**Who needs it**

Our depots keep field equipment running that we build ourselves. They need ABS brackets, covers and cable guides within a day, but large ABS parts printed in the open warp and split. We want an enclosed cartesian 3D printer for plastic filament, with a heated chamber, in each depot.

**What it must do**
- Print ABS parts up to 180 × 180 × 180 mm and 2 kg.
- Hold the chamber air at 65 °C in a 20 °C room.
- Change between two filaments, one for fine lines and one for coarse fill, without a hand on the machine.
- Move the print point at up to 150 mm/s.
- Keep a full-size part within 0.5 mm.
- Run 12-hour jobs unattended and cut its own heating on a fault.
- Leave bed and part where they are if the power fails.
- Take ABS fumes out of the chamber air.

**What it must fit**
- 3 mm filament on 1 kg spools: 185 mm diameter, 86 mm wide, 32 mm bore.
- One 230 V socket. Heaters, drives and electronics together take no more than 800 W, without the power supply's own losses. Mains voltage stays inside an earthed housing.
- Jobs arrive from a computer by USB cable.
- A bench space 700 mm wide, 750 mm deep and 900 mm high. Spools, their holders, filament and cords behind are not counted.
- No more than 45 kg without filament; two people carry it.
- The operator sees the part and takes it out from the front.

**Making and upkeep**
- 20 machines a year.
- Our own workshop makes them: a small filament-printing and light fabrication shop.
- It has no injection moulds or casting dies, and one technician assembles each machine with hand tools.
- Depot staff change worn pieces with the same tools.

# The design

## What the warm chamber demands

The air is to stay at 65 °C; I choose the materials for 70 °C. Walls, lid, doors and floor come to about 1.9 m². At roughly 4 W/m²K and 45 K they lose 340 W, before leaks. The other load cases are:

- **Bed:** about 2 kg with its carriage, plus a 2 kg part: 39 N.
- **Head:** about 1.8 kg; head and bridge together about 3.6 kg.
- **Acceleration:** reaching 150 mm/s within 5 mm takes 0.15² / (2 × 0.005) = 2.25 m/s².

## Where everything stands

| Choice | Alternative | Why the alternative loses |
|---|---|---|
| Head moves in X and Y, bed only sinks | Bed moves in Y | Every reversal shakes a tall part, and the Y drive's load changes with the part |
| Electronics under the chamber | Beside it | Even on edge, the supply adds 86 mm to 610 mm over the screw heads; a cover and room for air pass the 700 mm allowed |
| Two nozzles on one carriage | Two carriages | Another motor, belt and sixth driver |
| Feeders on the head | Feeders on the frame | About 1 m of tube lies between feeder and nozzle, and its slack blurs every start and stop |
| Bed carried from the rear by one screw | Screws at both sides | They must stay in step |
| Acrylic panes | Glass panes | 6.8 litres of pane weigh 9 kg more in glass, which uses up the mass limit |

The frame is 600 mm square, of 20 × 20 slotted profile. A plywood floor divides the chamber from the base.

## A stiff path for the head

All axes run on 12 mm hardened shafts in ball bushings. The Y shafts span 528 mm between holders. With the head at one side, one shaft carries about 23.5 N and sags 0.35 mm if its ends are free to tilt, or a quarter of that if they are held rigidly. An 8 mm shaft would sag five times as much: 1.7 mm with free ends, and at best 0.4 mm, nearly all of the 0.5 mm allowed.

X and Y use T5 belts with steel cords. The stepper motors hold 0.55 N m, but X, Y and Z run at half current to stay cool.

| Drive | Needed | Available |
|---|---|---|
| X, 18-tooth pulley | 1.8 × 2.25 = 4 N, plus friction | 0.275 N m / 14.3 mm = 19 N |
| Y, 12 teeth into 18 | 3.6 × 2.25 = 8 N, plus friction | 19 × 18/12 = 29 N |
| Z, Tr8 × 2 screw | 39 N | About 200 N at 25 % efficiency |

A cross shaft drives both sides of the bridge, to keep it square.

## Holding the bed from behind

The bed's centre stands 270 mm ahead of its guides. 39 N × 270 mm is 10.5 N m. The bushings' middles are 41 mm apart, so each bushing takes about 130 N with the part in the middle. Even all of it on one shaft would be 260 N, against a rating of 410 N. Two aluminium box arms, 25 × 20 × 2, reach forward from the printed carriage. Three sprung pins level the bed. A screw of 25 % efficiency cannot be driven backwards by the load, so the bed needs no brake.

The heater can reach 100 °C, which would soften ABS. It lies on rigid foam, and 6 mm laminate pads keep its heat and the clips' grip off the printed corner holders.

## Cold filament in hot air

An axis motor at 0.6 A loses about 2.4 W and runs some 15 K above the air. A feeder motor needs 1.2 A, so it loses four times as much and would run 60 K above the air, at 130 °C. A fan that blows chamber air can never bring it below 70 °C. One water loop therefore cools both feeder motors and both hot ends.

Each steel barrel narrows to a 4.6 mm neck, 3 mm long. It passes 16 W/mK × 8.6 mm² × 210 K / 3 mm = 9.6 W to the cold block, well under the 40 W heater.

A feeder gives 1 N m, or 154 N at its 13 mm wheel. A sprung lever pinches the filament with about 80 N, so the grip sets the limit and not the motor. Whether it suffices for the fine nozzle is to be tested. A screw ties each feeder to its cold block, so the feed force does not hang on the barrel clamp's grip.

## Heat, power and faults

Four 120 W resistors on blown heat sinks warm the chamber. With the bed (120 W), hot ends (80 W), fans, pump, lights and motors, the load is about 740 W, or 62 A at 12 V. A bought 83 A computer supply keeps the mains in its own earthed case.

The controller takes jobs by USB and must actively hold the supply on. On a fault it lets go, and all heating stops. Each chamber heater also has a 110 °C cut-out, and the bed a thermal fuse. A carbon filter with a fan cleans the circulating air.

## Pieces for twenty machines a year

| Pieces | Material | Process and what it asks |
|---|---|---|
| Posts, rails | Aluminium 6063-T6 | Sawn square; slots take the brackets, and the posts are tapped for the feet |
| Brackets, holders, carriages, pulleys, chain links | ABS | Printed; seats reamed, threads in metal inserts or nuts, tapping screws where loads are small |
| Walls, lid (4 mm), doors (6 mm) | Acrylic | Laser-cut flat |
| Floor, shelf, base panels | 6 mm plywood | Routed and varnished |
| Bed plate, heat shield | Aluminium 5052-H32 | Laser-cut; the bed plate's small holes drilled |
| Bed arms | Aluminium 6063-T6 | Sawn box section, cross-drilled |
| Guide shafts | Hardened steel | Cut and chamfered |
| Cold and heater blocks, motor coolers | Aluminium 6061-T6 | Sawn or milled; straight drilled ways |
| Barrels; nozzles and drive wheels | Stainless 303; brass C360 | Turned |
| Print plate; heat pads | Phenolic laminate | Routed; laser-cut |
| Coupling spider | Silicone | Pressed in a simple two-part mould |

Acrylic outgrows the frame by at most 47 × 10⁻⁶ × 560 × 50 = 1.3 mm, so each wall has 1 mm free all round. Ball bearings that sit in ABS are bonded in, because warm ABS would release a press fit.

Motors, bearings, belts, lead screw, fans, pump, radiator, supply and controller are bought.

## Lines that must keep moving

Three printed chains, 68 links in all, serve the head, bridge and bed. The head's chain carries leads, two hoses and both filament tubes. On the head the tubes bend at 45 mm, wider than the spool's 40 mm core radius. In the base the long hose runs lie on the shelf, lower than the boards; where hoses rise to the chamber, no board stands below them.

## Building and reaching it

1. Join the frame, then lower in the loaded shelf and the floor.
2. Fit the Z unit with its bed, built on the bench.
3. Fit the bridge with its head, then belts, heaters and chains.
4. Add doors, walls, lid and spools.

Three base panels come off for work on the boards. Lifting out the whole shelf means stripping the chamber, which I accept.

## Check against the brief

| Target | Verdict |
|---|---|
| 180 mm cube | Met: both nozzles reach over 200 mm each way between the clips; Z travels 200 mm |
| 2 kg part | Met for drive and bushings; bed sag, estimated at 0.9 mm in front, to be tested |
| 65 °C | To be tested: 480 W against 340 W plus leaks |
| Two filaments | Met for the change itself; the idle nozzle stays level with the working one, so whether it oozes on the part or scrapes it is to be tested |
| 150 mm/s | Force met on estimated masses; motion to be tested |
| 0.5 mm accuracy | Missed by estimate: levelling takes out the empty bed's share of the 0.9 mm sag, but the growing part adds 0.9 × 20/39 = 0.46 mm, which leaves 0.04 mm for belts, steps, shrinkage and whatever part of the Y shafts' 0.09 to 0.35 mm sag shows as the head moves. The bed's guide shafts, carriage and arms must be stiffened, at some cost in mass; by how much, and whether the Y shafts must be too, has to be worked out, then tested |
| 12 hours unattended, fault cut-off | Cut-off not met for the hot ends if the controller itself fails, nor for a stopped pump: nothing senses it, and the feeder motors would near 130 °C on ABS. A flow switch must cut the 12 V; the rest to be tested |
| Bed stays on power loss | Met: the screw's 25 % efficiency is under the 50 % below which it holds its load |
| Fumes | To be tested |
| Spools, USB | Met: 22 mm pegs with 30 mm ends pass the 32 mm bore and leave 87 mm for the width; the controller has a USB socket |
| 230 V, 800 W, enclosed mains | Socket and enclosure met. About 740 W at 12 V, but a supply 5 % high, as ATX allows, makes it about 810 W: missed, unless the controller is set never to run all heaters fully at once. The supply's own losses come on top at the socket |
| Space | Met with the doors shut: 610 × 646 × 812 mm over screw heads, knobs and rear clips; open doors need room in front and, past 90°, at the sides |
| 45 kg | Met by estimate: 36 kg; to be weighed. That is 18 kg for each of two people, but the feet leave only 15 mm under the rails for fingers, so handles must be added |
| Front access and view | Met: clear doors open 136° |
| 20 a year, tooling, hand tools | Hand tools met: pieces are screwed, pressed, bonded or snapped together; a bonded bearing is changed together with its printed piece. Not shown for 20 a year: the hours of printing and assembly, and how the workshop cuts the heat sinks' 1 mm fins, have to be worked out |

The trade-offs are mine, but whatever must change stays open:

- Printed ABS carries load at 70 °C and will creep. The axis motors' cases reach about 85 °C on printed mounts. These mounts must be made of aluminium or a plastic for more heat; for the other loaded pieces the creep has to be worked out, then tested.
- The motors have no encoders. One full step is 0.45 mm in X and 0.3 mm in Y, so accuracy relies on microstepping.
- The hot ends have no cut-out apart from the controller. Each needs a second sensor, in a larger heater block, and a limiter that switches the supply off without the controller and keeps it off; this adds leads in the head's chain and poles in its plug.
- There is no stop button or door switch; the mains switch is at the back. A stop button in front and a switch at each door must cut the 12 V, and resetting them must not restart the machine; their circuit has to be worked out. An opened door then ends the job, and with hinge friction alone a knock could open one, so two latches hold each door shut.
- The earth wire reaches one rail. Plastic brackets and anodising do not reliably bond the others. They can do without: mains ends in the supply's earthed case, and only 12 V or less leaves it.
- Spools and tube loops need free room behind the machine.

The model that follows has neither the stiffer bed nor the limiters with their second sensors, larger heater blocks, leads and plug poles, nor the stop button, door switches, flow switch, handles and heat-proof motor mounts yet. All of them hold up its release: the bed for the 0.5 mm, the mounts for their strength, the rest for safety.

design.py (build123d, millimetres) builds the pieces and their assembly, and ends with product, the parts list, where each made piece names the folder of its shop programs. Its other words: bodies: what moves as one, the first standing still; joins: how the copies of a body hold; joints: a tree, each at 0 in the pose drawn; stops: copies that meet at the end of a range; loops: pins that close a linkage; couples: gears, screws, belts and cables; springs: their two ends; cables: drawn only; order: each copy with the way it comes from, and how far; show: about six seconds of the product at work; carries: the load of its use; yearly: how many are made in a year; spec: the ratings, loads, sizes and flows of such a product; drives: what moves each axis; tools: tool points with their payload; unit: two parts of one bought reducer or screw. Part 1 of 5:

FILE: design.py
"""A filament printer with a heated chamber and two water-cooled extruders."""

import math

from build123d import *


X, Y, Z = Vector(1, 0, 0), Vector(0, 1, 0), Vector(0, 0, 1)
SIDES = (-1, 1)
CORNERS = [(sx, sy) for sy in SIDES for sx in SIDES]
CUT = Mode.SUBTRACT

# ---------------------------------------------------------------- standard parts
CAP_HEAD = {3: (5.5, 3, 2.5), 4: (7, 4, 3), 5: (8.5, 5, 4)}  # ISO 4762: head diameter, height, key
HEX_HEAD = {4: (7, 2.8), 8: (13, 5.3)}  # ISO 4017: across flats, height
NUT = {3: (5.5, 2.4), 4: (7, 3.2), 8: (13, 6.8)}  # ISO 4032: across flats, height
THIN_NUT = (8, 2.5)  # ISO 4035 M5
CLEAR = {3: 3.4, 4: 4.5, 5: 5.5, 8: 8.4}  # clearance holes
PITCH = {3: 0.5, 4: 0.7, 5: 0.8, 6: 1}
INSERT_L = {3: 4, 4: 6}  # heat-set inserts, in a hole of d + 1
WASHER_T, THIN_WASHER_T = 0.8, 0.5  # ISO 7089 M4 and M3
BIG_WASHER_D, BIG_WASHER_T = 16, 1.6  # ISO 7089 M8
TAP_RUN_OUT = 3  # core hole beyond a blind thread
PILOT = 2.3  # pilot hole of a 2.9 tapping screw
BEARING_BORE, BEARING_D, BEARING_W = 8, 22, 7  # 608
JOURNAL, SCREW_BEARING_D, SCREW_BEARING_W = 5, 16, 5  # 625
BUSH_D, BUSH_L = 21, 30  # LM12UU
PRESS = 0.09  # of a reamed seat in ABS
BOND = 0.05  # the outer rings of the bearings are bonded with epoxy, as ABS at 70 C grows out of a press fit
BEARING_SEAT, SCREW_BEARING_SEAT, BUSH_SEAT, BUSH_CLAMP = BEARING_D + BOND, SCREW_BEARING_D + BOND, BUSH_D - PRESS, BUSH_D + 0.02
BUSH_LOCK_AT = 26  # from its mouth: a set screw keeps each pressed bushing in its warm seat
BEARING_RELIEF, SCREW_BEARING_RELIEF, SHAFT_WAY = 14, 12, 15  # the bores behind these seats
NEMA, NEMA_HOLES, NEMA_PILOT, NEMA_SHAFT, NEMA_SHAFT_L, NEMA_L = 42.3, 31, 22, 5, 24, 48  # NEMA 17
GEARBOX_D, GEARBOX_L, GEARBOX_HOLES, GEARBOX_SHAFT, GEARBOX_SHAFT_L, GEARED_MOTOR_L = 36, 27, 28, 8, 19, 40
FLAT, FLAT_L = 0.5, 6  # of the flat under a set screw
HUB_NUT_AT, KEYED_PLAY, KEYED_LEAD_IN = 8, 0.1, 0.3  # a hub's set screw runs in a trapped nut at this radius, and a bore of 5 has the shaft's flat
FAN, FAN_HOLES, FAN_T = 92, 82.5, 25
BIG_FAN, BIG_FAN_HOLES = 120, 105
ATX_W, ATX_H, ATX_L, ATX_FAN = 150, 86, 180, 120  # ATX supply, its fan below
ATX_SIDE, ATX_HIGH, ATX_LOW, ATX_INSET = 69, 80, 16, (45, 6)  # its four 6-32 holes: 138 and 114 across, 64 and 74 down
G_QUARTER, G_QUARTER_PITCH, G_QUARTER_L, FITTING_THREAD_L, FITTING_L = 13.16, 1.337, 9, 7, 16.7  # G1/4 port and push-in fitting
BELT_PITCH, BELT_W, BELT_BACK, BELT_LAND, BELT_TOOTH = 5, 6, 0.57, 0.43, 1.2  # T5: back and land from the pitch line
BOARD_T = 1.6

# ---------------------------------------------------------------- frame
PROFILE, SLOT_W, SLOT_LIP, SLOT_ROOM, SLOT_DEPTH, CORE_HOLE = 20, 6.2, 1.6, 11.2, 6, 4.2
OUTER = 300  # half the frame's width and depth
INNER, POST_AT = OUTER - PROFILE, OUTER - PROFILE / 2
FOOT_H, FOOT_BLOCK_H, POST_CAP_H, FRAME_TOP = 15, 6, 2, 795
POST_L, RAIL_L, POST_THREAD_L = FRAME_TOP - POST_CAP_H - FOOT_H, 2 * INNER, 14
BASE_Z, DECK_Z, MID_Z, TOP_Z = FOOT_H + PROFILE / 2, 203, 495, FRAME_TOP - PROFILE / 2  # middles of the rails
FLANGE = 6  # what a frame screw clamps
BRACKET_SCREWS, BRACKET_END, BRACKET_GUSSET, BRACKET_FACE = (27, 39), 6, 22, 4
PANEL_HOLE_AT, PANEL_GAP = 10, 0.5
WALL_GAP = 1  # round an acrylic wall, which grows more than the frame as the chamber warms
PLY, PANE, DOOR_T = 6, 4, 6
PANEL_AT = POST_AT + BRACKET_FACE  # inner face of walls, base panels and doors
BASE_SPAN = (BASE_Z + PROFILE / 2, DECK_Z - PROFILE / 2)
CHAMBER_SPAN = (DECK_Z + PROFILE / 2, TOP_Z - PROFILE / 2)
LOWER_SPAN, UPPER_SPAN = (CHAMBER_SPAN[0], MID_Z - PROFILE / 2), (MID_Z + PROFILE / 2, CHAMBER_SPAN[1])
SHELF_TOP, FLOOR_TOP = BASE_SPAN[0] + PLY, BASE_SPAN[1]
FLOOR_HOLE_AT, FLOOR_HOLE, GROMMET_BORE, GROMMET_LIP = 240, 48, 44, 2  # the harness passes in both rear corners
TUBE_HOLES, TUBE_HOLE = [(268, 697), (268, 685)], 7  # x and z of the filament tubes in the rear wall
LID_CORNER, LID_CORNER_H, LID_BAR_W, LID_BAR_T, LID_BAR_L, LID_BAR_AT = 48, 9, 20, 6, 490, 264
LIGHT_L, LIGHT_ANGLE, LIGHT_WALL, LIGHT_SCREWS, LIGHT_DROP = 460, 20, 2, 180, 15

# ---------------------------------------------------------------- doors
DOOR_GAP, DOOR_SWING = 1, 136
MEETING_GAP = 2.5  # between the cold doors; both grow into it as the chamber warms
DOOR_W, DOOR_H = INNER - DOOR_GAP - MEETING_GAP / 2, CHAMBER_SPAN[1] - CHAMBER_SPAN[0] - 2 * DOOR_GAP
DOOR_Z = sum(CHAMBER_SPAN) / 2
HINGE_RISE, HINGE_H, HINGE_LEAF, HINGE_T, HINGE_GRIP, KNUCKLE = 218, 34, 22, 6, 4, 10
KNUCKLE_GAP = 0.8  # a wave washer in it keeps the door where it is put
HINGE_X, HINGE_Y = INNER - DOOR_GAP, -OUTER - KNUCKLE / 2
HINGE_SCREWS = [(POST_AT - HINGE_X, s * 10.5) for s in SIDES]
LATCH_X, LATCH_RISE, LATCH_STEM, LATCH_SQUARE, LATCH_SQUARE_L, LATCH_GAP = 20, 269, 10, 7, 4, 0.7  # so far to each side of the middle, the tongues of both doors turn clear of each other
KNOB_D, KNOB_H, KNOB_NECK_D, KNOB_NECK_L, TONGUE_L, TONGUE_T, TONGUE_REACH = 24, 6, 15, 8, 6.6, 5.2, 17

# ---------------------------------------------------------------- Y and X
SHAFT, SHAFT_HOLE, LONG_SHAFT_L, X_SHAFT_L = 12, 12.05, 586, 536
Y_SHAFT_X, Y_SHAFT_Z, X_SHAFT_Y, X_SHAFT_Z = 265, 568, 32, 545
BRIDGE_Y, HEAD_X = 40, 25
Y_RANGE = (-125, 95)
TEETH, MOTOR_TEETH, SHORT_BELT_TEETH = 18, 12, 55
PULLEY_R = TEETH * BELT_PITCH / (2 * math.pi)
PULLEY_FACE, PULLEY_FLANGE, PULLEY_HUB_D, PULLEY_HUB_L, PULLEY_SCREW_AT = 7, 1, 24, 9.5, 3.5
Y_BELT_X, Y_BELT_Z, Y_IDLER_Y, CROSS_Y, SHORT_BELT_X = 244, 591, -275, 255, -229
CROSS_SHAFT_L = 514
HOLDER_X, HOLDER_Z, HOLDER_BACK, HOLDER_L, HOLDER_SCREWS = (-16, INNER - Y_SHAFT_X), (-17, 46), -3.6, 26, (-11.5, 39)
HOLDER_PINCH, HOLDER_PINCH_L = 19, 30  # the second screw across a front holder's slit
IDLER_BOLT_GRIP = 15  # from the head of an idler's bolt to the belt's middle
IDLER_TRAVEL, IDLER_JACK_X = 1.5, -11  # a set screw pushes a Y idler's bolt along its slot and tightens the belt
Y_MOTOR_X, Y_MOUNT_PLATE, Y_MOUNT_Z, Y_MOUNT_SCREWS = -209, 5, (-27, 35), (-19, 28)
TENSION_X, TENSION_Y, ANCHOR_LUG_Z = -222, 260, 758
END_X, END_Y, END_BOTTOM, END_TOP, END_SHELF = (-36, 14.5), 45, -34, 15, -100  # bridge end, from its Y shaft
END_BELT_SEAT = Y_BELT_Z - PULLEY_R - BELT_BACK - Y_SHAFT_Z
END_SET_SCREW_X = -27
X_MOTOR_X, X_MOTOR_Z, X_IDLER_X, X_BELT_Z = -200, 542, 240, 528
SLIDER_W, SLIDER_Z, SLIDER_X = 20, (-7, 6.8), (-10, 20)  # about the X shafts' height and the idler
BELT_CLAMP_L = 56  # both ends of a long belt meet in its clamp, five teeth each
Y_CLAMP_T, Y_CLAMP_SCREWS = 6, [(-9.5, s * 16) for s in SIDES]
X_CLAMP_T, X_CLAMP_SCREWS = 12, [(s * 8, -7) for s in SIDES]
COLLAR_D, COLLAR_L, COLLAR_MAGNET_AT, COLLAR_TILT = 24, 9, 14, 30  # end stops of Y
MAGNET_D, MAGNET_H = 8, 4  # about 20 mT at a stop, where the Hall switch needs 6.8 at most
WHEEL_D, WHEEL_H, WHEEL_SEAT = 18, 7, 4  # thumbwheel
HALL_L, HALL_W, HALL_HOLES, HALL_PLUG, HALL_SENSOR = 36, 14, (-14, 5), -4.5, 14
X_HALL_X, X_HALL_DROP, X_HALL_PAD, Y_HALL_AT, Y_HALL_PAD, HALL_PILOT_L = -184, 3, 6, (7, 26), 3, 8.6
X_HALL_GRIPS = [(HALL_HOLES[1], s * (HALL_W / 2 + 1.5)) for s in SIDES]  # two screws grip the edges of the X board

# ---------------------------------------------------------------- head, from the middle between the X shafts
CARRIAGE_X, CARRIAGE_Y, CARRIAGE_TOP, CARRIAGE_BELLY, CARRIAGE_BOTTOM = 52, 46, 17, -11, -14
X_RANGE = (-Y_SHAFT_X - END_SHELF + CARRIAGE_X - HEAD_X, Y_SHAFT_X + END_X[0] - CARRIAGE_X - HEAD_X)
HEAD_FRONT, NOZZLE_X, NOZZLE_Y, NOZZLE_Z, FILAMENT_HOLE = -73, 32, -60, -73, 3.4
HOSE_GAP_BACK = -46
HOSE_GAP, HOSE_RIB, HOSE_BAR_T, HOSE_BAR_SCREWS, HOSE_CLAMP_Z = 9.2, 3.5, 4, (14, 22), 72
CLAMP_BACK, CLAMP_SCREWS, CLAMP_PLATE_SCREW = -53, [(42, 5), (40, -7), (24, -7)], (20, 5)
CLAMP_PLATE, CLAMP_PLATE_T, CLAMP_PLATE_TILT = 13, 1, 20
EXTRUDER_SCREWS, EXTRUDER_SINK = [(14, -49.5), (32, -49.5)], 6
TIE_Y, TIE_TOP = -69, 24.5  # a screw ahead of the filament ties each extruder to its cold block, and carries the feed force
WHEEL_X, WHEEL_Z, EXTRUDER_PLATE, EXTRUDER_TOP, TUBE_BOSS_H = 24, 48, 6, 77, 8
DRIVE_D, DRIVE_L, DRIVE_GRIP_D, DRIVE_GRIP_W, DRIVE_GRIP_AT, DRIVE_SCREW_AT = 14, 14, 13, 4, 9, 3.5
LEVER_X, LEVER_PIVOT, LEVER_SWING = (37, 55), (44, 26), 7
NIP = 2  # between wheel and idler when empty, so that any filament lifts the lever off its stop
LEVER_PIN_X = WHEEL_X + DRIVE_GRIP_D / 2 + NIP + BEARING_D / 2
SPRING_Y, SPRING_Z, LEVER_SPRING = -68.5, 71, dict(wire=1, outer=7, active_coils=7, free_length=21, fitted_length=17)
BARREL_D, BARREL_BORE, BARREL_FUNNEL, BARREL_TOP, BARREL_THREAD_L, NECK_D, NECK_L = 8, 3.2, 0.8, 9, 6.5, 4.6, 3
NOZZLE_AF, NOZZLE_CONE, NOZZLE_HEX, NOZZLE_THREAD_L, NOZZLE_TIP = 8, 2.5, 4, 6, 1.6
FINE_ORIFICE, COARSE_ORIFICE = 0.4, 0.75
BARREL_L = BARREL_TOP - NOZZLE_Z - NOZZLE_CONE - NOZZLE_HEX - NOZZLE_THREAD_L
HOT_W, HOT_L, HOT_H, HOT_Z, CARTRIDGE_AT, SENSOR_AT = 24, 20, 12, -66, (7, 7.5), (-7, 7.5)
CARTRIDGE_D, SENSOR_D = 6, 3
COLD, COLD_FRONT, COLD_BACK, COLD_PORT_Y = 16, HEAD_FRONT - NOZZLE_Y, 18, 11
PORT_Z = CARRIAGE_BOTTOM - COLD / 2
SKIRT_D, SKIRT_L = 10.5, CARRIAGE_BOTTOM - COLD - HOT_Z - HOT_H - NECK_L  # under the tape, the cold block reaches down to the neck
COOLER, COOLER_T, COOLER_PORTS, COOLER_DUCT_AT = 42, 14, 8, 9  # water block on an extruder motor
PORT_THREAD_L, PLUG_THREAD_L, DUCT, DUCT_OVER, BARB_L = 5, 6.5, 4.2, 2.5, 9
DUCT_POINT = DUCT / 2 / math.tan(math.radians(59))
TOWER_T, TOWER_SCREWS = 10, [(s * 15, 13) for s in SIDES]
PLUG_Z, PLUG_PITCH, PLUG_ROWS, PLUG_DEPTH, PLUG_SCREWS, PLUG_EAR = 82, 3.5, 4.5, 18, 12, 2  # of the hot ends' leads, on the tower

# ---------------------------------------------------------------- Z and bed
Z_X, Z_Y, Z_SHAFT_X, Z_SHAFT_FOOT = 32, 235, 53, 197
Z_BLOCK_X, Z_BLOCK_Y = 66, 15
Z_FOOT_SCREWS, Z_MID_SCREWS, Z_TOP_SCREWS = (-30, 30), (-41, 41), (-41, 0, 41)
Z_FOOT_Z, Z_MID_Z, Z_BEARING_Z, Z_MOTOR_Z, Z_TOP_Z = (193.6, 204), (485, 505), (608, 650), (698, 706), (772, 794)
Z_CARRIAGE_Z, Z_CARRIAGE_X, Z_CARRIAGE_Y = (250, 321), 68, 16
Z_JAW_X, Z_JAW_SCREWS, Z_JAW_SINK = 14, [(s * 34, z) for s in SIDES for z in (15, 55)], 2  # two jaws at its back clamp the bushings
LEAD_D, LEAD, LEAD_Z = 8, 2, (195, 674)  # Tr8 x 2
LEAD_NUT_D, LEAD_NUT_L, LEAD_FLANGE_D, LEAD_FLANGE_T, LEAD_NUT_HOLES, LEAD_NUT_SINK = 10.2, 15, 22, 3.5, 16, 7
COUPLING_D, COUPLING_HUB, COUPLING_JAW, JAW_ANGLE, SPIDER_CORE, COUPLING_Z = 28, 12, 8, 40, 14, 675
Z_HALL_X = -27
BED, BED_Y, BED_TOP = 230, -35, 318
Z_RANGE = (Z_FOOT_Z[1] - Z_CARRIAGE_Z[0], X_SHAFT_Z + NOZZLE_Z - BED_TOP)
ARM_W, ARM_H, ARM_WALL, ARM_X, ARM_Z, ARM_Y = 25, 20, 2, 55, 261, (-100, 215)
ARM_SOCKET_Y, ARM_SOCKET_WALL, ARM_BOLTS, ARM_PLUG_T = 172, 5, (182, 205), 2
ARM_PLAY, ARM_LEAD_IN = 0.3, 0.5  # each socket rises to its mouth by its play, so that the loaded arm lies level
FRONT_PIN_Y, SIDE_PIN_X, SIDE_PIN_Y, LEVEL_BLOCK_L, LEVEL_SCREWS = -86, 85, 45, 28, 9
PIN_HEAD_Z = 249
PRINT_PLATE_T, BED_HOLDER_H, SHIELD_T, BED_PLATE_T = 3, 23, 1, 6
BED_HOLDER_Z = BED_TOP - PRINT_PLATE_T - BOARD_T - BED_HOLDER_H
BED_PLATE_Z = BED_HOLDER_Z - SHIELD_T - BED_PLATE_T
BED_HOLDER_X, BED_HOLDER_W, BED_HOLDER_IN, BED_HOLDER_SCREWS = 102, 40, 25, [(s * 7, 17) for s in SIDES]
BED_PEG_D, BED_PEG_L, BED_PEG_AT = 3, 8, 5  # a dowel locates heater and plate, under the clip
HEAT_PAD_T = 6  # a pad of laminate takes the heat, the clip, the peg and the screws off each printed holder
BED_WINDOWS = [((-88, -12), (-88, -5)), ((12, 88), (-88, -5)), ((-72, -12), (10, 95)), ((12, 72), (10, 95))]
LEVEL_SPRING_SINK = 6
LEVEL_SPRING = dict(wire=1, outer=9, active_coils=6, free_length=23, fitted_length=round(BED_PLATE_Z - THIN_NUT[1] - ARM_Z - ARM_H / 2 + LEVEL_SPRING_SINK, 1))
BED_PINS = [(0, FRONT_PIN_Y), (-SIDE_PIN_X, SIDE_PIN_Y), (SIDE_PIN_X, SIDE_PIN_Y)]

# ---------------------------------------------------------------- cable chains: pitch, depth, width, half a window, eye
LARGE_LINK, SMALL_LINK = (36, 22, 64, 4, 5.5), (26, 12, 26, 3, 5.3)
LARGE_STOPS, SMALL_STOPS = (36, 8), (40, 0)  # degrees at which a joint stops, into the bend and against it
STOP_PLAY = 0.5  # degrees by which the slanted stop faces stand back, for the steps of their layers
LINK_CHEEK, LINK_BAR, LINK_PIN, LINK_PLAY, LINK_BARB, LINK_FLEX = 1.9, 2, 5, 0.2, 0.6, 9
LARGE_LINK_SCREWS, SMALL_LINK_SCREWS = 22, 5.8
HEAD_CHAIN_START, HEAD_CHAIN_Z = (274, 264), 677
HEAD_CHAIN_WAYS = [270, 269, 268, 266, 264, 261, 257, 251, 244, 236, 227, 217, 207, 198, 189, 182, 174, 163, 147, 127, 106, 88, 70, 54, 38, 22, 8, 0]
HALF_TURN = [36, 72, 108, 144]
Y_CHAIN_X, Y_CHAIN_START, Y_CHAIN_WAYS, Y_CHAIN_RESTING = -260, (260, 442), [180] * 15 + [180 - a for a in HALF_TURN] + [0] * 7, 12
Z_CHAIN_X, Z_CHAIN_START, Z_CHAIN_WAYS, Z_CHAIN_RESTING = -74, (245, 214), [90] * 6 + [90 + a for a in HALF_TURN] + [270] * 4, 1
TRAY_W, TRAY_T, TRAY_L, TRAY_X, TRAY_SCREW_Y, TRAY_CLIP_H = 30, 3, 586, -263, 284, 16
TRAY_TOP = Y_CHAIN_START[1] - SMALL_LINK[1] / 2
CLIP_ACROSS, CLIP_OUT, CLIP_L = (-9.5, 3.5), 30, 10
POST_CLIPS, SIDE_CLIPS, REAR_CLIP, TOP_CLIPS = ((268, 400), (268, 419, 540, 617)), ((-160, 150), (-110, 150)), -160, (-109, -43, 104, 221)
BACK_POST_CLIPS, BACK_DECK_CLIPS, BACK_BASE_CLIP, DATA_CLIP = (420, 509), (-213, -107, 173), -48, 115  # outside on the back, and in its opening
SENSOR_X, PROBE_AT, PROBE_L, SENSOR_FLANGE = 185, (13, -22, -22), 20, 2  # the chamber's probe stands free in the air

# ---------------------------------------------------------------- heaters, filter, spools
HEATER_X, HEATER_Y, HEATER_Z, HEATER_WEB, HEATER_SCREWS = 218, 276, 342, 4, 25
SINK, SINK_BASE, SINK_DEPTH, SINK_FIN, SINK_FIN_PITCH, SINK_CHEEK, SINK_THREAD_L = 90, 8, 34, 1, 3.7, 8, 12
SINK_FINS = [k * SINK_FIN_PITCH for k in range(-9, 10) if abs(k) != 5]  # the resistor's screws end in the two wide gaps; straight fins
RESISTOR_L, RESISTOR_W, RESISTOR_H, RESISTOR_FOOT = 66, 48, 24, 3.5
RESISTOR_HOLES = [(s * 18.5, s * 17.5) for s in SIDES]
CUT_OUT_AT, CUT_OUT_HOLES = 17, 24
FILTER_AT, FILTER, FILTER_L, FILTER_WALL, FILTER_KNOB_Y, FILTER_SCREWS = (-227, -2, 258), 94, 55, 3, 30, (12, 43)
FILTER_LID_SCREWS = [(sx * 42, sz * 42) for sx, sz in CORNERS]
SPOOL_X, SPOOL_D, SPOOL_W, SPOOL_BORE, ARBOR_D, ARBOR_SCREWS = 181, 185, 86, 32, 22, 24

# ---------------------------------------------------------------- base
SUPPLY_AT, RADIATOR_AT, PUMP_AT = (40, 258), (-125, 248), (180, 245)  # the first two by the middles of their rear faces
RADIATOR_L, RADIATOR_T, RADIATOR_FEET, PUMP_FEET = 154, 30, 30, 32
ANGLE_T, ANGLE_SCREW = 5, 12.5  # of the brackets of supply and radiator
SWITCH_L, SWITCH_W, SWITCH_PITCH, SWITCH_TRAY_AT = 72, 44, 48, (190, -70)
SWITCH_IN, SWITCH_OUT, SWITCH_SIGNAL = [(-29, s * 2.54) for s in (1, -1)], [(29, s * 2.54) for s in (1, -1)], (-16, -16)  # 12 V, then return
SWITCH_HOLES = [(sx * 32, sy * 18) for sx, sy in CORNERS]
CONTROLLER_L, CONTROLLER_W, CONTROLLER_AT = 135, 75, (-70, -30)
CONTROLLER_HOLES = [(sx * 63.5, sy * 33.5) for sx, sy in CORNERS]
TRAY_FLOOR, TRAY_BOSS = 3, 9
SWITCH_TRAY_SCREWS, CONTROLLER_TRAY_SCREWS = [(0, s * 72) for s in SIDES], [(s * 40, 0) for s in SIDES]
BUS_AT, BUS_SCREWS, BUS_WAYS, BUS_FEED, BUS_ROW, EARTH_X = (60, -40), 68, [12 * k - 54 for k in range(8)], 48, 8, 10


# ================================================================ features
def seat(point, out, across=None):
    """A place whose z points along out."""
    return Plane(origin=point, z_dir=out, x_dir=across).location


def both(size):
    return -size, size


def height(span):
    return span[1] - span[0]


def block(x, y, z, r=0, along=Z, mode=Mode.ADD):
    """A rectangle between limits, its corners rounded, extruded along an axis."""
    plane, u, v, w = (Plane.XY, x, y, z) if along == Z else (Plane.YZ, y, z, x) if along == X else (Plane.ZX, z, x, y)
    with BuildSketch(plane.offset(min(w))) as outline:
        with Locations((sum(u) / 2, sum(v) / 2)):
            Rectangle(abs(u[1] - u[0]), abs(v[1] - v[0]))
        if r:
            fillet(outline.vertices(), r)
    extrude(outline.sketch, abs(w[1] - w[0]), dir=along, mode=mode)


def pad(plane, points, depth, mode=Mode.ADD):
    """A polygon on a plane, extruded along its normal."""
    with BuildSketch(plane) as outline:
        with BuildLine():
            Polyline(*points, close=True)
        make_face()
    extrude(outline.sketch, depth, dir=plane.z_dir, mode=mode)


def boss(point, way, d, length, mode=Mode.ADD):
    with Locations(seat(point, way)):
        Cylinder(d / 2, length, align=(Align.CENTER, Align.CENTER, Align.MIN), mode=mode)


def bore(point, way, d, depth, lead_in=0):
    """A hole from point along way, with a chamfer at its mouth."""
    boss(point, way, d, depth, CUT)
    if lead_in:
        with Locations(seat(point, way)):
            Cone(d / 2 + lead_in, d / 2, lead_in, align=(Align.CENTER, Align.CENTER, Align.MIN), mode=CUT)


def hexagon(point, way, flats, depth, mode=Mode.ADD, across=None):
    with BuildSketch(Plane(seat(point, way, across))) as outline:
        RegularPolygon(flats / 2, 6, major_radius=False)
    extrude(outline.sketch, depth, dir=way, mode=mode)


def trap(point, out, flats, depth, across=None):
    """A pocket for a nut or a bolt's head, from its floor outward."""
    hexagon(point, out, flats + 0.25, depth, CUT, across)


def turned(points, mode=Mode.ADD):
    """A profile of radii and heights, revolved about z."""
    with BuildSketch(Plane.XZ) as outline:
        with BuildLine():
            Polyline(*points, close=True)
        make_face()
    revolve(outline.sketch, Axis.Z, mode=mode)


def insert_holes(inserts, beyond=4):
    """Holes for heat-set inserts, given as (thread, mouth, outward), with room for the screw's tip."""
    for m, mouth, out in inserts:
        bore(mouth, -out, m + 1, INSERT_L[m])
        bore(mouth, -out, m + 0.3, INSERT_L[m] + beyond)


def hub_screw(z, sense):
    """The way of a set screw along x at the height z, and the slot in which its nut is dropped from the side sense."""
    flats, thick = NUT[3]
    bore((0, 0, z), X, 3.2, COUPLING_D / 2)
    block((HUB_NUT_AT - thick - 0.2, HUB_NUT_AT), both(flats / 2 + 0.12), (z - sense * 0.6 * flats, z + sense * 7), mode=CUT)


def keyed_bore(z0, z1):
    """For a shaft of 5 whose flat looks along x; a chamfer at each end."""
    r = (NEMA_SHAFT + KEYED_PLAY) / 2
    with BuildSketch(Plane.XY.offset(z0)) as hole:
        Circle(r)
        with Locations((2 * r - FLAT, 0)):
            Rectangle(2 * r, 2 * r, mode=CUT)
    extrude(hole.sketch, z1 - z0, mode=CUT)
    for z, way in ((z0, Z), (z1, -Z)):
        with Locations(seat((0, 0, z), way)):
            Cone(r + KEYED_LEAD_IN, r + KEYED_LEAD_IN - 1, 1, align=(Align.CENTER, Align.CENTER, Align.MIN), mode=CUT)


def scalloped(d, z, height, notches):
    with BuildSketch(Plane.XY.offset(z)) as outline:
        Circle(d / 2)
        with PolarLocations(0.56 * d, notches):
            Circle(0.11 * d, mode=CUT)
    extrude(outline.sketch, height)


def mirrored(inserts):
    return [(m, (-p[0], p[1], p[2]), Vector(-out.X, out.Y, out.Z)) for m, p, out in inserts]


def square(pitch):
    return [(sx * pitch / 2, sy * pitch / 2) for sx, sy in CORNERS]


def chain_joints(start, ways, link):
    """The pivots of a chain in its own plane."""
    points = [start]
    for way in ways:
        points.append((points[-1][0] + link[0] * math.cos(math.radians(way)), points[-1][1] + link[0] * math.sin(math.radians(way))))
    return points


def belt_slope(teeth1, teeth2, distance):
    return math.asin((teeth1 - teeth2) * BELT_PITCH / (2 * math.pi * distance))


def belt_distance(teeth1, teeth2, belt_teeth):
    """The distance between two pulleys at which an endless belt is taut."""
    distance = belt_teeth * BELT_PITCH / 2
    for _ in range(20):
        a = belt_slope(teeth1, teeth2, distance)
        distance = BELT_PITCH * (belt_teeth - (teeth1 + teeth2) / 2 - (teeth1 - teeth2) * a / math.pi) / (2 * math.cos(a))
    return distance


def middle(a, b):
    return (a[0] + b[0]) / 2, (a[1] + b[1]) / 2


SHORT_BELT_C = belt_distance(TEETH, MOTOR_TEETH, SHORT_BELT_TEETH)
SHORT_BELT_SLOPE = math.degrees(belt_slope(TEETH, MOTOR_TEETH, SHORT_BELT_C))
Y_MOTOR_Z = Y_BELT_Z + SHORT_BELT_C
HEAD_CHAIN = chain_joints(HEAD_CHAIN_START, HEAD_CHAIN_WAYS, LARGE_LINK)  # x, y
Y_CHAIN = chain_joints(Y_CHAIN_START, Y_CHAIN_WAYS, SMALL_LINK)  # y, z
Z_CHAIN = chain_joints(Z_CHAIN_START, Z_CHAIN_WAYS, SMALL_LINK)  # y, z


# ================================================================ frame
def profile_section():
    """Slotted profile 20 x 20, slot 6."""
    half, rib = PROFILE / 2, 1.1
    floor = half - SLOT_DEPTH
    flank = [(SLOT_W / 2, half), (SLOT_W / 2, half - SLOT_LIP), (SLOT_ROOM / 2, half - SLOT_LIP), (SLOT_ROOM / 2, SLOT_ROOM / 2 + rib), (floor - rib, floor)]
    with BuildSketch() as section:
        RectangleRounded(PROFILE, PROFILE, 1.5)
        with PolarLocations(0, 4):
            Polygon(*[(-u, v) for u, v in flank], *flank[::-1], align=None, mode=CUT)
        Circle(CORE_HOLE / 2, mode=CUT)
    return section.sketch


def make_post():
    with BuildPart() as post:
        extrude(profile_section(), POST_L)
        bore((0, 0, 0), Z, 5, POST_THREAD_L)  # M5 for the foot
    return post.part


def make_rail():
    with BuildPart() as rail:
        extrude(profile_section(), RAIL_L)
    return rail.part


def post_end(thickness):
    """A plate for the end of a post, with a tab in each slot."""
    tab_w, tab_h = SLOT_W - 0.4, 5
    block(both(PROFILE / 2), both(PROFILE / 2), (-thickness, 0), 1.5)
    with PolarLocations(PROFILE / 2 - SLOT_LIP / 2, 4):
        Box(SLOT_LIP, tab_w, tab_h, align=(Align.CENTER, Align.CENTER, Align.MIN))


def make_post_cap():
    peg_d, peg_l = CORE_HOLE - 0.2, 6
    with BuildPart() as cap:
        post_end(POST_CAP_H)
        turned([(0, 0), (peg_d / 2, 0), (peg_d / 2, peg_l - 0.5), (peg_d / 2 - 0.5, peg_l), (0, peg_l)])
    return cap.part


def make_foot_block():
    with BuildPart() as plate:
        post_end(FOOT_BLOCK_H)
        bore((0, 0, 0), -Z, CLEAR[5], FOOT_BLOCK_H)
    return plate.part


FOOT_SCREW_Z = 5.5


def make_foot():
    r, neck, rim, top = 10, 6, 7, FOOT_H - FOOT_BLOCK_H
    with BuildPart() as foot:
        turned([(0, 0), (r - 0.5, 0), (r, 0.5), (r, rim - 0.5), (r - 0.5, rim), (neck, rim), (neck, top), (0, top)])
        bore((0, 0, 0), Z, 9, FOOT_SCREW_Z)
        bore((0, 0, 0), Z, CLEAR[5], top)
    return foot.part


BRACKET_NUT_Z = -PROFILE / 2 + NUT[4][1]


def bracket(screws, face):
    """A corner bracket: legs along x and y, the slots' middle at z = 0, the panel on z = face."""
    leg, back = screws[-1] + BRACKET_END, -PROFILE / 2
    with BuildPart() as corner:
        pad(Plane.XY.offset(back), [(0, 0), (leg, 0), (leg, FLANGE), (BRACKET_GUSSET, FLANGE), (FLANGE, BRACKET_GUSSET), (FLANGE, leg), (0, leg)], face - back)
        for at in screws:
            bore((at, 0, 0), Y, CLEAR[4], FLANGE)
            bore((0, at, 0), X, CLEAR[4], FLANGE)
        bore((PANEL_HOLE_AT, PANEL_HOLE_AT, back), Z, CLEAR[4], face - back)
        trap((PANEL_HOLE_AT, PANEL_HOLE_AT, BRACKET_NUT_Z), -Z, *NUT[4])
    return corner.part


def make_long_bracket():
    return bracket(BRACKET_SCREWS, BRACKET_FACE)


def make_short_bracket():
    return bracket(BRACKET_SCREWS[:1], BRACKET_FACE)


def make_flat_bracket():
    return bracket(BRACKET_SCREWS[:1], PROFILE / 2)


def panel(height, thickness, holes=(), gap=PANEL_GAP):
    """A panel for an opening of the frame, with a screw hole in each corner and further holes (x, y, d)."""
    with BuildPart() as sheet:
        with BuildSketch():
            RectangleRounded(RAIL_L - 2 * gap, height - 2 * gap, 1)
            with GridLocations(RAIL_L - 2 * PANEL_HOLE_AT, height - 2 * PANEL_HOLE_AT, 2, 2):
                Circle(2.5, mode=CUT)  # 0.5 over the screw all round, for expansion
            for x, y, d in holes:
                with Locations((x, y)):
                    Circle(d / 2, mode=CUT)
        extrude(amount=thickness)
    return sheet.part


def make_base_panel():
    return panel(BASE_SPAN[1] - BASE_SPAN[0], PLY)


def make_chamber_floor():
    return panel(RAIL_L, PLY, [(s * FLOOR_HOLE_AT, FLOOR_HOLE_AT, FLOOR_HOLE) for s in SIDES])


SUPPLY_FEET = [(SUPPLY_AT[0] + s * ATX_SIDE, SUPPLY_AT[1] + ANGLE_SCREW) for s in SIDES]
RADIATOR_SCREWS = [(RADIATOR_AT[0] + s * RADIATOR_FEET, RADIATOR_AT[1] - RADIATOR_T - ANGLE_SCREW) for s in SIDES]
PUMP_SCREWS = [(PUMP_AT[0] + s * PUMP_FEET, PUMP_AT[1]) for s in SIDES]
TRAY_SCREWS = [(at[0] + x, at[1] + y) for at, screws in ((SWITCH_TRAY_AT, SWITCH_TRAY_SCREWS), (CONTROLLER_AT, CONTROLLER_TRAY_SCREWS)) for x, y in screws]
BUS_FEET = [(BUS_AT[0], BUS_AT[1] + s * BUS_SCREWS) for s in SIDES]


def make_shelf():
    intake = (SUPPLY_AT[0], SUPPLY_AT[1] - ATX_L / 2, ATX_FAN)  # the supply draws its air from under the machine
    return panel(RAIL_L, PLY, [(x, y, 5) for x, y in SUPPLY_FEET + RADIATOR_SCREWS + PUMP_SCREWS + TRAY_SCREWS + BUS_FEET] + [intake])


def make_side_wall():
    return panel(CHAMBER_SPAN[1] - CHAMBER_SPAN[0], PANE, gap=WALL_GAP)


def make_lower_rear_wall():
    return panel(LOWER_SPAN[1] - LOWER_SPAN[0], PANE, gap=WALL_GAP)


def make_upper_rear_wall():
    return panel(UPPER_SPAN[1] - UPPER_SPAN[0], PANE, [(-x, z - sum(UPPER_SPAN) / 2, TUBE_HOLE) for x, z in TUBE_HOLES], WALL_GAP)


def make_lid():
    return panel(RAIL_L, PANE)


def make_lid_corner():
    """Origin on its screw; the lid's bars end in pockets under it."""
    edge = 7
    far, bar, bar_end = LID_CORNER - edge, INNER - PANEL_HOLE_AT - LID_BAR_AT, INNER - PANEL_HOLE_AT - LID_BAR_L / 2 - 0.3
    width = (bar - LID_BAR_W / 2 - 0.2, bar + LID_BAR_W / 2 + 0.2)
    with BuildPart() as corner:
        block((-edge, far), (-edge, far), (0, LID_CORNER_H), 2)
        block((bar_end, far), width, (0, LID_BAR_T), mode=CUT)
        block(width, (bar_end, far), (0, LID_BAR_T), mode=CUT)
        bore((0, 0, 0), Z, CLEAR[4], LID_CORNER_H)
    return corner.part


def make_lid_bar():
    with BuildPart() as bar:
        block(both(LID_BAR_L / 2), both(LID_BAR_W / 2), both(LID_BAR_T / 2))
    return bar.part


def make_light_carrier():
    """An angle along z, its corner at the origin: the y leg lies on the rail, the x leg carries the strip."""
    a, t = LIGHT_ANGLE, LIGHT_WALL
    with BuildPart() as carrier:
        pad(Plane.XY.offset(-LIGHT_L / 2), [(0, 0), (a, 0), (a, t), (t, t), (t, a), (0, a)], LIGHT_L)
        for s in SIDES:
            bore((0, LIGHT_DROP, s * LIGHT_SCREWS), X, CLEAR[4], t)
    return carrier.part


def make_cable_clip():
    """Two free legs snap into a slot along x; the loop stands out along z."""
    wall, leg, barb, reach, root, out = 1.6, 1, 0.5, 4, 4.4, SLOT_W / 2 - 0.1
    with BuildPart() as clip:
        block(both(CLIP_L / 2), CLIP_ACROSS, (0, CLIP_OUT), 0.4, X)
        block(both(CLIP_L / 2), (CLIP_ACROSS[0] + wall, CLIP_ACROSS[1] - wall), (root + wall, CLIP_OUT - wall), 1, X, CUT)
        block(both(CLIP_L / 2), both(out + 0.8), (0, root), mode=CUT)
        for s in SIDES:
            hook = [(out - leg, root), (out, root), (out, -SLOT_LIP), (out + 0.1 + barb, -SLOT_LIP), (out - 0.2, -reach), (out - leg, -reach)]
            pad(Plane.YZ.offset(-CLIP_L / 2), [(s * u, v) for u, v in hook], CLIP_L)
        block(both(CLIP_L / 2), (out, out + 0.9), (0, leg))  # toe on the slot's lip
    return clip.part


def make_sensor_holder():
    """Origin on the top rail's inner slot; its arm holds the probe by the last 6 of its length."""
    x, y, z = PROBE_AT
    with BuildPart() as holder:
        block(both(x), (-SENSOR_FLANGE, 0), both(8), 1.5, Y)
        block((x - 6, x), (-4, 0), (z, 0))
        block((x - 6, x), (y - 4, 0), (z - 4, z + 4), 2, X)
        bore((0, 0, 0), -Y, CLEAR[4], SENSOR_FLANGE)
        bore(PROBE_AT, -X, SENSOR_D + 0.2, 6, 0.4)
    return holder.part


# ================================================================ doors
def door():
    """Origin under the hinge pins, at half height; the door lies along +x."""
    with BuildPart() as pane:
        with BuildSketch():
            with Locations((DOOR_W / 2, 0)):
                RectangleRounded(DOOR_W, DOOR_H, 1)
            with Locations(*[(u, s * HINGE_RISE + v) for s in SIDES for u, v in HINGE_SCREWS]):
                Circle(CLEAR[4] / 2, mode=CUT)
            with Locations(*[(HINGE_X - LATCH_X, s * LATCH_RISE) for s in SIDES]):
                Circle(LATCH_STEM / 2 + 0.25, mode=CUT)
        extrude(amount=DOOR_T)
    return pane.part


def make_left_door():
    return door()


def make_right_door():
    return door()


def hinge_leaf(side):
    """Origin on the pin; the leaf lies along x, and its knuckle is the lower one."""
    r, h, play = KNUCKLE / 2, HINGE_H / 2, KNUCKLE_GAP / 2
    with BuildPart() as leaf:
        block((-HINGE_LEAF, HINGE_LEAF), (r - HINGE_T, r), both(h), 3, Y)
        block((-HINGE_LEAF, 0), both(r), both(h), mode=CUT)
        block((0, r + 0.4), both(r), (-play, h), mode=CUT)
        boss((0, 0, -h), Z, KNUCKLE, h - play)
        bore((0, 0, -h), Z, 4.3, h)
        for u, v in HINGE_SCREWS:
            bore((u, r, v), -Y, CLEAR[4], HINGE_T)
            bore((u, r - HINGE_GRIP, v), -Y, 7.6, HINGE_T)
        if side < 0:
            mirror(about=Plane.YZ, mode=Mode.REPLACE)
    return leaf.part


def make_right_hinge_leaf():
    return hinge_leaf(1)


def make_left_hinge_leaf():
    return hinge_leaf(-1)


KNOB_Z = LATCH_GAP + KNOB_NECK_L
LATCH_SHOULDER, LATCH_SCREW_Z = -DOOR_T - 0.1, KNOB_Z + KNOB_H - 2
TONGUE_END = LATCH_SHOULDER - TONGUE_L


def make_latch_knob():
    """Origin on the door's outer face."""
    with BuildPart() as knob:
        scalloped(KNOB_D, KNOB_Z, KNOB_H, 12)
        boss((0, 0, LATCH_GAP), Z, KNOB_NECK_D, KNOB_NECK_L)
        boss((0, 0, LATCH_GAP), -Z, LATCH_STEM, LATCH_GAP - LATCH_SHOULDER)
        block(both(LATCH_SQUARE / 2), both(LATCH_SQUARE / 2), (LATCH_SHOULDER - LATCH_SQUARE_L, LATCH_SHOULDER))
        bore((0, 0, LATCH_SCREW_Z), Z, 6, KNOB_H)
        bore((0, 0, LATCH_SCREW_Z), -Z, CLEAR[3], 30)
    return knob.part


def make_latch_tongue():
    """A cam with two corners, so that it serves at the top and at the bottom; one turns into the rail's slot."""
    hub, heel, tip, lead_in = 13, 11, 3, 0.8
    with BuildPart() as tongue:
        with BuildSketch(Plane.XY.offset(TONGUE_END)) as cam:
            Polygon((-heel, -heel), (TONGUE_REACH, -tip - 2), (TONGUE_REACH, tip), (tip, TONGUE_REACH), (-tip - 2, TONGUE_REACH), align=None)
            corners = cam.vertices().sort_by_distance((0, 0, 0))
            fillet(corners[0], 8)
            fillet(corners[1:], 3)
        extrude(amount=TONGUE_T)
        chamfer(tongue.edges().filter_by(Plane.XY), lead_in)
        boss((0, 0, LATCH_SHOULDER), -Z, hub, TONGUE_L)
        block(both(LATCH_SQUARE / 2 + 0.15), both(LATCH_SQUARE / 2 + 0.15), (LATCH_SHOULDER - LATCH_SQUARE_L - 0.4, LATCH_SHOULDER), mode=CUT)
        bore((0, 0, LATCH_SHOULDER), -Z, CLEAR[3], TONGUE_L)
    return tongue.part


# ================================================================ shafts, pulleys and belts
SHAFT_CHAMFER = 0.8


def shaft(d, length, flats=()):
    c = SHAFT_CHAMFER
    with BuildPart() as rod:
        turned([(0, 0), (d / 2 - c, 0), (d / 2, c), (d / 2, length - c), (d / 2 - c, length), (0, length)])
        for z in flats:
            block((d / 2 - FLAT, d), both(d), (z - FLAT_L / 2, z + FLAT_L / 2), mode=CUT)
    return rod.part


def make_guide_shaft():
    return shaft(SHAFT, LONG_SHAFT_L)


def make_x_shaft():
    return shaft(SHAFT, X_SHAFT_L)


PULLEY_END, SECOND_RIM = PULLEY_FACE / 2 + PULLEY_FLANGE, Y_BELT_X + SHORT_BELT_X
CROSS_FLATS = [CROSS_SHAFT_L / 2 + s * (Y_BELT_X - rim - PULLEY_END - PULLEY_SCREW_AT) for s, rim in ((-1, SECOND_RIM), (1, 0))]


def make_cross_shaft():
    return shaft(BEARING_BORE, CROSS_SHAFT_L, CROSS_FLATS)


def toothed_rim(teeth, z=0, phase=0):
    """T5 teeth between two flanges, about the height z; a groove lies at the angle phase."""
    r = teeth * BELT_PITCH / (2 * math.pi) - BELT_LAND - 0.05
    depth, mouth, root, flange = 1.3, 3.2, 2, 2.6
    with BuildSketch(Plane.XY.offset(z - PULLEY_FACE / 2)) as rim:
        Circle(r)
        with PolarLocations(r, teeth, phase):
            Polygon((-depth, -root / 2), (0.1, -mouth / 2), (0.1, mouth / 2), (-depth, root / 2), align=None, mode=CUT)
    extrude(rim.sketch, PULLEY_FACE)
    for s in SIDES:
        boss((0, 0, z + s * PULLEY_FACE / 2), s * Z, 2 * (r + flange), PULLEY_FLANGE)


PULLEY_SCREW_Z = PULLEY_END + PULLEY_SCREW_AT


def pulley_hub(z=0):
    """The hub above the rim at z."""
    boss((0, 0, z + PULLEY_END), Z, PULLEY_HUB_D, PULLEY_HUB_L)
    hub_screw(z + PULLEY_SCREW_Z, 1)


PULLEY_BOSS = Y_SHAFT_X + HOLDER_X[0] - Y_BELT_X  # reaches the inner ring of the cross shaft's bearing


def make_y_pulley():
    with BuildPart() as pulley:
        toothed_rim(TEETH)
        boss((0, 0, 0), -Z, 12, PULLEY_BOSS)
        pulley_hub()
        bore((0, 0, PULLEY_END + PULLEY_HUB_L), -Z, BEARING_BORE + 0.05, 30, 0.5)
    return pulley.part


def make_double_pulley():
    with BuildPart() as pulley:
        toothed_rim(TEETH)
        boss((0, 0, 0), -Z, 12, PULLEY_BOSS)
        boss((0, 0, PULLEY_END), Z, 2 * PULLEY_R + 2, SECOND_RIM - 2 * PULLEY_END)
        toothed_rim(TEETH, SECOND_RIM, 180 / TEETH - SHORT_BELT_SLOPE)
        pulley_hub(SECOND_RIM)
        bore((0, 0, SECOND_RIM + PULLEY_END + PULLEY_HUB_L), -Z, BEARING_BORE + 0.05, SECOND_RIM + 30, 0.5)
    return pulley.part


def motor_pulley(teeth):
    with BuildPart() as pulley:
        toothed_rim(teeth)
        pulley_hub()
        keyed_bore(-PULLEY_END, PULLEY_END + PULLEY_HUB_L)
    return pulley.part


def make_x_pulley():
    return motor_pulley(TEETH)


def make_y_motor_pulley():
    return motor_pulley(MOTOR_TEETH)


def make_idler():
    with BuildPart() as idler:
        toothed_rim(TEETH)
        bore((0, 0, PULLEY_END), -Z, BEARING_SEAT, PULLEY_END + BEARING_W / 2, 0.5)
        bore((0, 0, 0), -Z, BEARING_D - 2, PULLEY_END)
    return idler.part


def belt(teeth1, teeth2, distance):
    """A T5 belt round a pulley at the origin and one at x = distance."""
    r1, r2 = (n * BELT_PITCH / (2 * math.pi) for n in (teeth1, teeth2))
    a = belt_slope(teeth1, teeth2, distance)
    run, wrap = distance * math.cos(a), r2 * (math.pi - 2 * a)

    def point(s, h):  # s along the pitch line, clockwise from the top of the first pulley; h outside it
        if s < run:
            return (r1 + h) * math.sin(a) + s * math.cos(a), (r1 + h) * math.cos(a) - s * math.sin(a)
        if s < run + wrap:
            t = math.pi / 2 - a - (s - run) / r2
            return distance + (r2 + h) * math.cos(t), (r2 + h) * math.sin(t)
        s -= run + wrap
        if s < run:
            return distance + (r2 + h) * math.sin(a) - s * math.cos(a), -(r2 + h) * math.cos(a) - s * math.sin(a)
        t = a - math.pi / 2 - (s - run) / r1
        return (r1 + h) * math.cos(t), (r1 + h) * math.sin(t)

    count = round((2 * run + wrap + r1 * (math.pi + 2 * a)) / BELT_PITCH)
    tooth = [(-1.3, -BELT_LAND), (-0.9, -BELT_LAND - BELT_TOOTH), (0.9, -BELT_LAND - BELT_TOOTH), (1.3, -BELT_LAND)]
    with BuildPart() as loop:
        with BuildSketch():
            with BuildLine():
                back = [point(s, BELT_BACK) for s in (0, run, run + wrap / 2, run + wrap, 2 * run + wrap)]
                Line(back[0], back[1])
                ThreePointArc(*back[1:4])
                Line(back[3], back[4])
                ThreePointArc(back[4], (-r1 - BELT_BACK, 0), back[0])
            make_face()
            Polygon(*[point((k + 0.5) * BELT_PITCH + u, h) for k in range(count) for u, h in tooth][::-1], align=None, mode=CUT)
        extrude(amount=BELT_W, dir=Z)
    return loop.part


def make_y_belt():
    return belt(TEETH, TEETH, CROSS_Y - Y_IDLER_Y)


def make_x_belt():
    return belt(TEETH, TEETH, X_IDLER_X - X_MOTOR_X)


def make_short_belt():
    return belt(TEETH, MOTOR_TEETH, SHORT_BELT_C)


def make_thumbwheel():
    with BuildPart() as wheel:
        scalloped(WHEEL_D, 0, WHEEL_H, 8)
        bore((0, 0, 0), Z, CLEAR[4], WHEEL_H)
        trap((0, 0, WHEEL_SEAT), Z, HEX_HEAD[4][0], WHEEL_H)
    return wheel.part


# ================================================================ Y axis
BELT_SIDE = Y_BELT_X - Y_SHAFT_X  # the Y belt, from its shaft
BELT_RISE = Y_BELT_Z - Y_SHAFT_Z
IDLER_SPACER_T = 0.5  # it bears on the inner ring alone, and a sunk washer behind it spreads the bolt's pull over the holder
IDLER_WASHER_X = BELT_SIDE + BEARING_W / 2 + IDLER_SPACER_T + BIG_WASHER_T
JACK_INSERTS = [(3, (IDLER_JACK_X, HOLDER_L, BELT_RISE), Y)]
PINCH_NUT_X = HOLDER_X[0] + HOLDER_PINCH_L - NUT[4][1] - 1

def y_holder(rear, mirror_it):
    """Origin on the shaft, in line with the post's slot; +y runs along the shaft. The lower screw shuts the slit."""
    axle = POST_AT - (CROSS_Y if rear else -Y_IDLER_Y)
    with BuildPart() as holder:
        block(HOLDER_X, (HOLDER_BACK, HOLDER_L), HOLDER_Z, 2, X)
        if rear:
            block(HOLDER_X, (0, axle + 15), (BELT_RISE - 15, HOLDER_Z[1]), 4, X)
            bore((HOLDER_X[0], axle, BELT_RISE), X, BEARING_SEAT, BEARING_W, 0.5)
            bore((HOLDER_X[0], axle, BELT_RISE), X, BEARING_RELIEF, 40)
        else:
            with BuildSketch(Plane.YZ.offset(HOLDER_X[0])) as way:
                with Locations((axle, BELT_RISE)):
                    SlotCenterToCenter(2 * IDLER_TRAVEL, CLEAR[8])
            extrude(way.sketch, HOLDER_X[1] - HOLDER_X[0], dir=X, mode=CUT)
            with BuildSketch(Plane.YZ.offset(HOLDER_X[0])) as recess:
                with Locations((axle, BELT_RISE)):
                    SlotCenterToCenter(2 * IDLER_TRAVEL, BIG_WASHER_D + 0.6)
            extrude(recess.sketch, IDLER_WASHER_X - HOLDER_X[0], dir=X, mode=CUT)
            for s in SIDES:
                trap((BELT_SIDE + IDLER_BOLT_GRIP, axle + s * IDLER_TRAVEL, BELT_RISE), X, HEX_HEAD[8][0], 30, Y)
            insert_holes(JACK_INSERTS)
            pad(Plane.YZ.offset(HOLDER_X[0]), [(HOLDER_L - 14, HOLDER_Z[1]), (HOLDER_L, HOLDER_Z[1] - 12), (HOLDER_L, HOLDER_Z[1])], height(HOLDER_X), CUT)
            bore((HOLDER_X[0], HOLDER_PINCH, HOLDER_SCREWS[0]), X, CLEAR[4], 40)
            trap((PINCH_NUT_X, HOLDER_PINCH, HOLDER_SCREWS[0]), X, NUT[4][0], 10, Y)
        bore((0, HOLDER_L, 0), -Y, SHAFT_HOLE, 40, 0.6)
        block(both(0.5), (HOLDER_BACK, HOLDER_L), (HOLDER_Z[0], 0), mode=CUT)
        for z in HOLDER_SCREWS:
            bore((HOLDER_X[0], 0, z), X, CLEAR[4], 40)
        if mirror_it:
            mirror(about=Plane.YZ, mode=Mode.REPLACE)
    return holder.part


def make_front_right_holder():
    return y_holder(False, False)


def make_front_left_holder():
    return y_holder(False, True)


def make_rear_left_holder():
    return y_holder(True, False)


def make_rear_right_holder():
    return y_holder(True, True)


COLLAR_INSERTS = [(3, (COLLAR_D / 2 - 0.5, 0, COLLAR_L / 2), X)]


def make_stop_collar():
    with BuildPart() as collar:
        boss((0, 0, 0), Z, COLLAR_D, COLLAR_L)
        boss((-COLLAR_MAGNET_AT, 0, 0), Z, MAGNET_D + 4, COLLAR_L)
        bore((0, 0, COLLAR_L), -Z, SHAFT_HOLE, COLLAR_L, 0.5)
        bore(COLLAR_INSERTS[0][1], X, 4, 1)
        insert_holes(COLLAR_INSERTS)
        bore((-COLLAR_MAGNET_AT, 0, 0), Z, MAGNET_D + 0.3, MAGNET_H)
    return collar.part


Y_MOUNT_BACK = INNER - CROSS_Y
Y_MOUNT_INSERTS = [(4, (TENSION_X - Y_MOTOR_X, TENSION_Y - CROSS_Y, Y_MOUNT_Z[1]), Z)]


def make_y_motor_mount():
    """Origin in the middle of the motor's face; it slides up the post's front slot."""
    post, wall, front, bar = -POST_AT - Y_MOTOR_X, -PANEL_AT + 0.5 - Y_MOTOR_X, -23, 12
    with BuildPart() as mount:
        block((wall, 0), (Y_MOUNT_BACK - FLANGE, Y_MOUNT_BACK), Y_MOUNT_Z)
        block((-Y_MOUNT_PLATE, 0), (front, Y_MOUNT_BACK), Y_MOUNT_Z)
        block((post + 6, 0), (front, Y_MOUNT_BACK), (Y_MOUNT_Z[1] - bar, Y_MOUNT_Z[1]))
        block((post + 6, post + 36), (front + 12, Y_MOUNT_BACK), Y_MOUNT_Z)
        bore((0, 0, 0), -X, NEMA_PILOT + 0.3, Y_MOUNT_PLATE, 0.5)
        for y, z in square(NEMA_HOLES):
            bore((0, y, z), -X, CLEAR[3], Y_MOUNT_PLATE)
            bore((-Y_MOUNT_PLATE, y, z), -X, 6.5, -wall)  # way for the key
        for z in Y_MOUNT_SCREWS:
            bore((post, Y_MOUNT_BACK, z), -Y, CLEAR[4], FLANGE)
        insert_holes(Y_MOUNT_INSERTS, bar)
    return mount.part


ANCHOR_SCREWS = 6


def make_tension_anchor():
    """Origin under the thumbwheel that lifts the Y motor."""
    back, half = INNER - TENSION_Y, 12
    with BuildPart() as anchor:
        block(both(half), (back - FLANGE, back), (-FLANGE, FRAME_TOP - 1 - ANCHOR_LUG_Z))
        block(both(half), (-9, back), (-FLANGE, 0))
        bore((0, 0, 0), -Z, CLEAR[4], FLANGE)
        for s in SIDES:
            bore((s * ANCHOR_SCREWS, back, TOP_Z - ANCHOR_LUG_Z), -Y, CLEAR[4], FLANGE)
    return anchor.part


# ================================================================ bridge
X_DROP = X_SHAFT_Z - Y_SHAFT_Z
END_BUSH_LOCKS = [(3, (0, s * (END_Y - BUSH_LOCK_AT), END_TOP), Z) for s in SIDES]
END_INSERTS = [(3, (END_SET_SCREW_X, s * X_SHAFT_Y, END_BOTTOM), -Z) for s in SIDES] + [(3, (BELT_SIDE + u, v, END_BELT_SEAT), Z) for u, v in Y_CLAMP_SCREWS] + END_BUSH_LOCKS
Y_CHAIN_END = middle(*Y_CHAIN[-2:])
WIDTH_INSERTS = [(3, (END_X[1], -X_SHAFT_Y, X_DROP), X)]  # its screw bears on the end of the front X shaft, and sets the bridge's width
X_MOTOR_SINK = 4  # plate under the heads of the X motor's screws


def bridge_end(inner):
    """What both ends share. Origin on the Y shaft, +x toward the wall; the X shafts enter at x = inner."""
    housing = BELT_SIDE + 8
    block(END_X, both(END_Y), (END_BOTTOM, END_BELT_SEAT), 2, Y)
    block((housing, END_X[1]), both(END_Y), (0, END_TOP), 3, Y)
    bore((0, -END_Y, 0), Y, SHAFT_WAY, 2 * END_Y)
    for s in SIDES:
        bore((0, s * END_Y, 0), -s * Y, BUSH_SEAT, BUSH_L, 0.5)
        bore((inner, s * X_SHAFT_Y, X_DROP), X, SHAFT_HOLE, X_SHAFT_L / 2 - Y_SHAFT_X - inner, 0.6)
    block((-30, 1), (-END_Y, -X_SHAFT_Y), (X_DROP - 3, X_DROP + 3), 2.9, Y, CUT)  # window on the front shaft
    insert_holes(END_INSERTS)


def make_right_bridge_end():
    tunnel_end = 7
    with BuildPart() as end:
        bridge_end(END_X[0])
        block((END_X[0], tunnel_end), both(SLIDER_W / 2 + 0.2), (X_DROP + SLIDER_Z[0], X_DROP + SLIDER_Z[1] + 0.2), mode=CUT)
        block((END_X[0], tunnel_end), both(6.3), (END_BOTTOM, X_DROP), mode=CUT)
        bore((END_X[1], 0, X_DROP), -X, CLEAR[4], END_X[1] - tunnel_end)
    return end.part
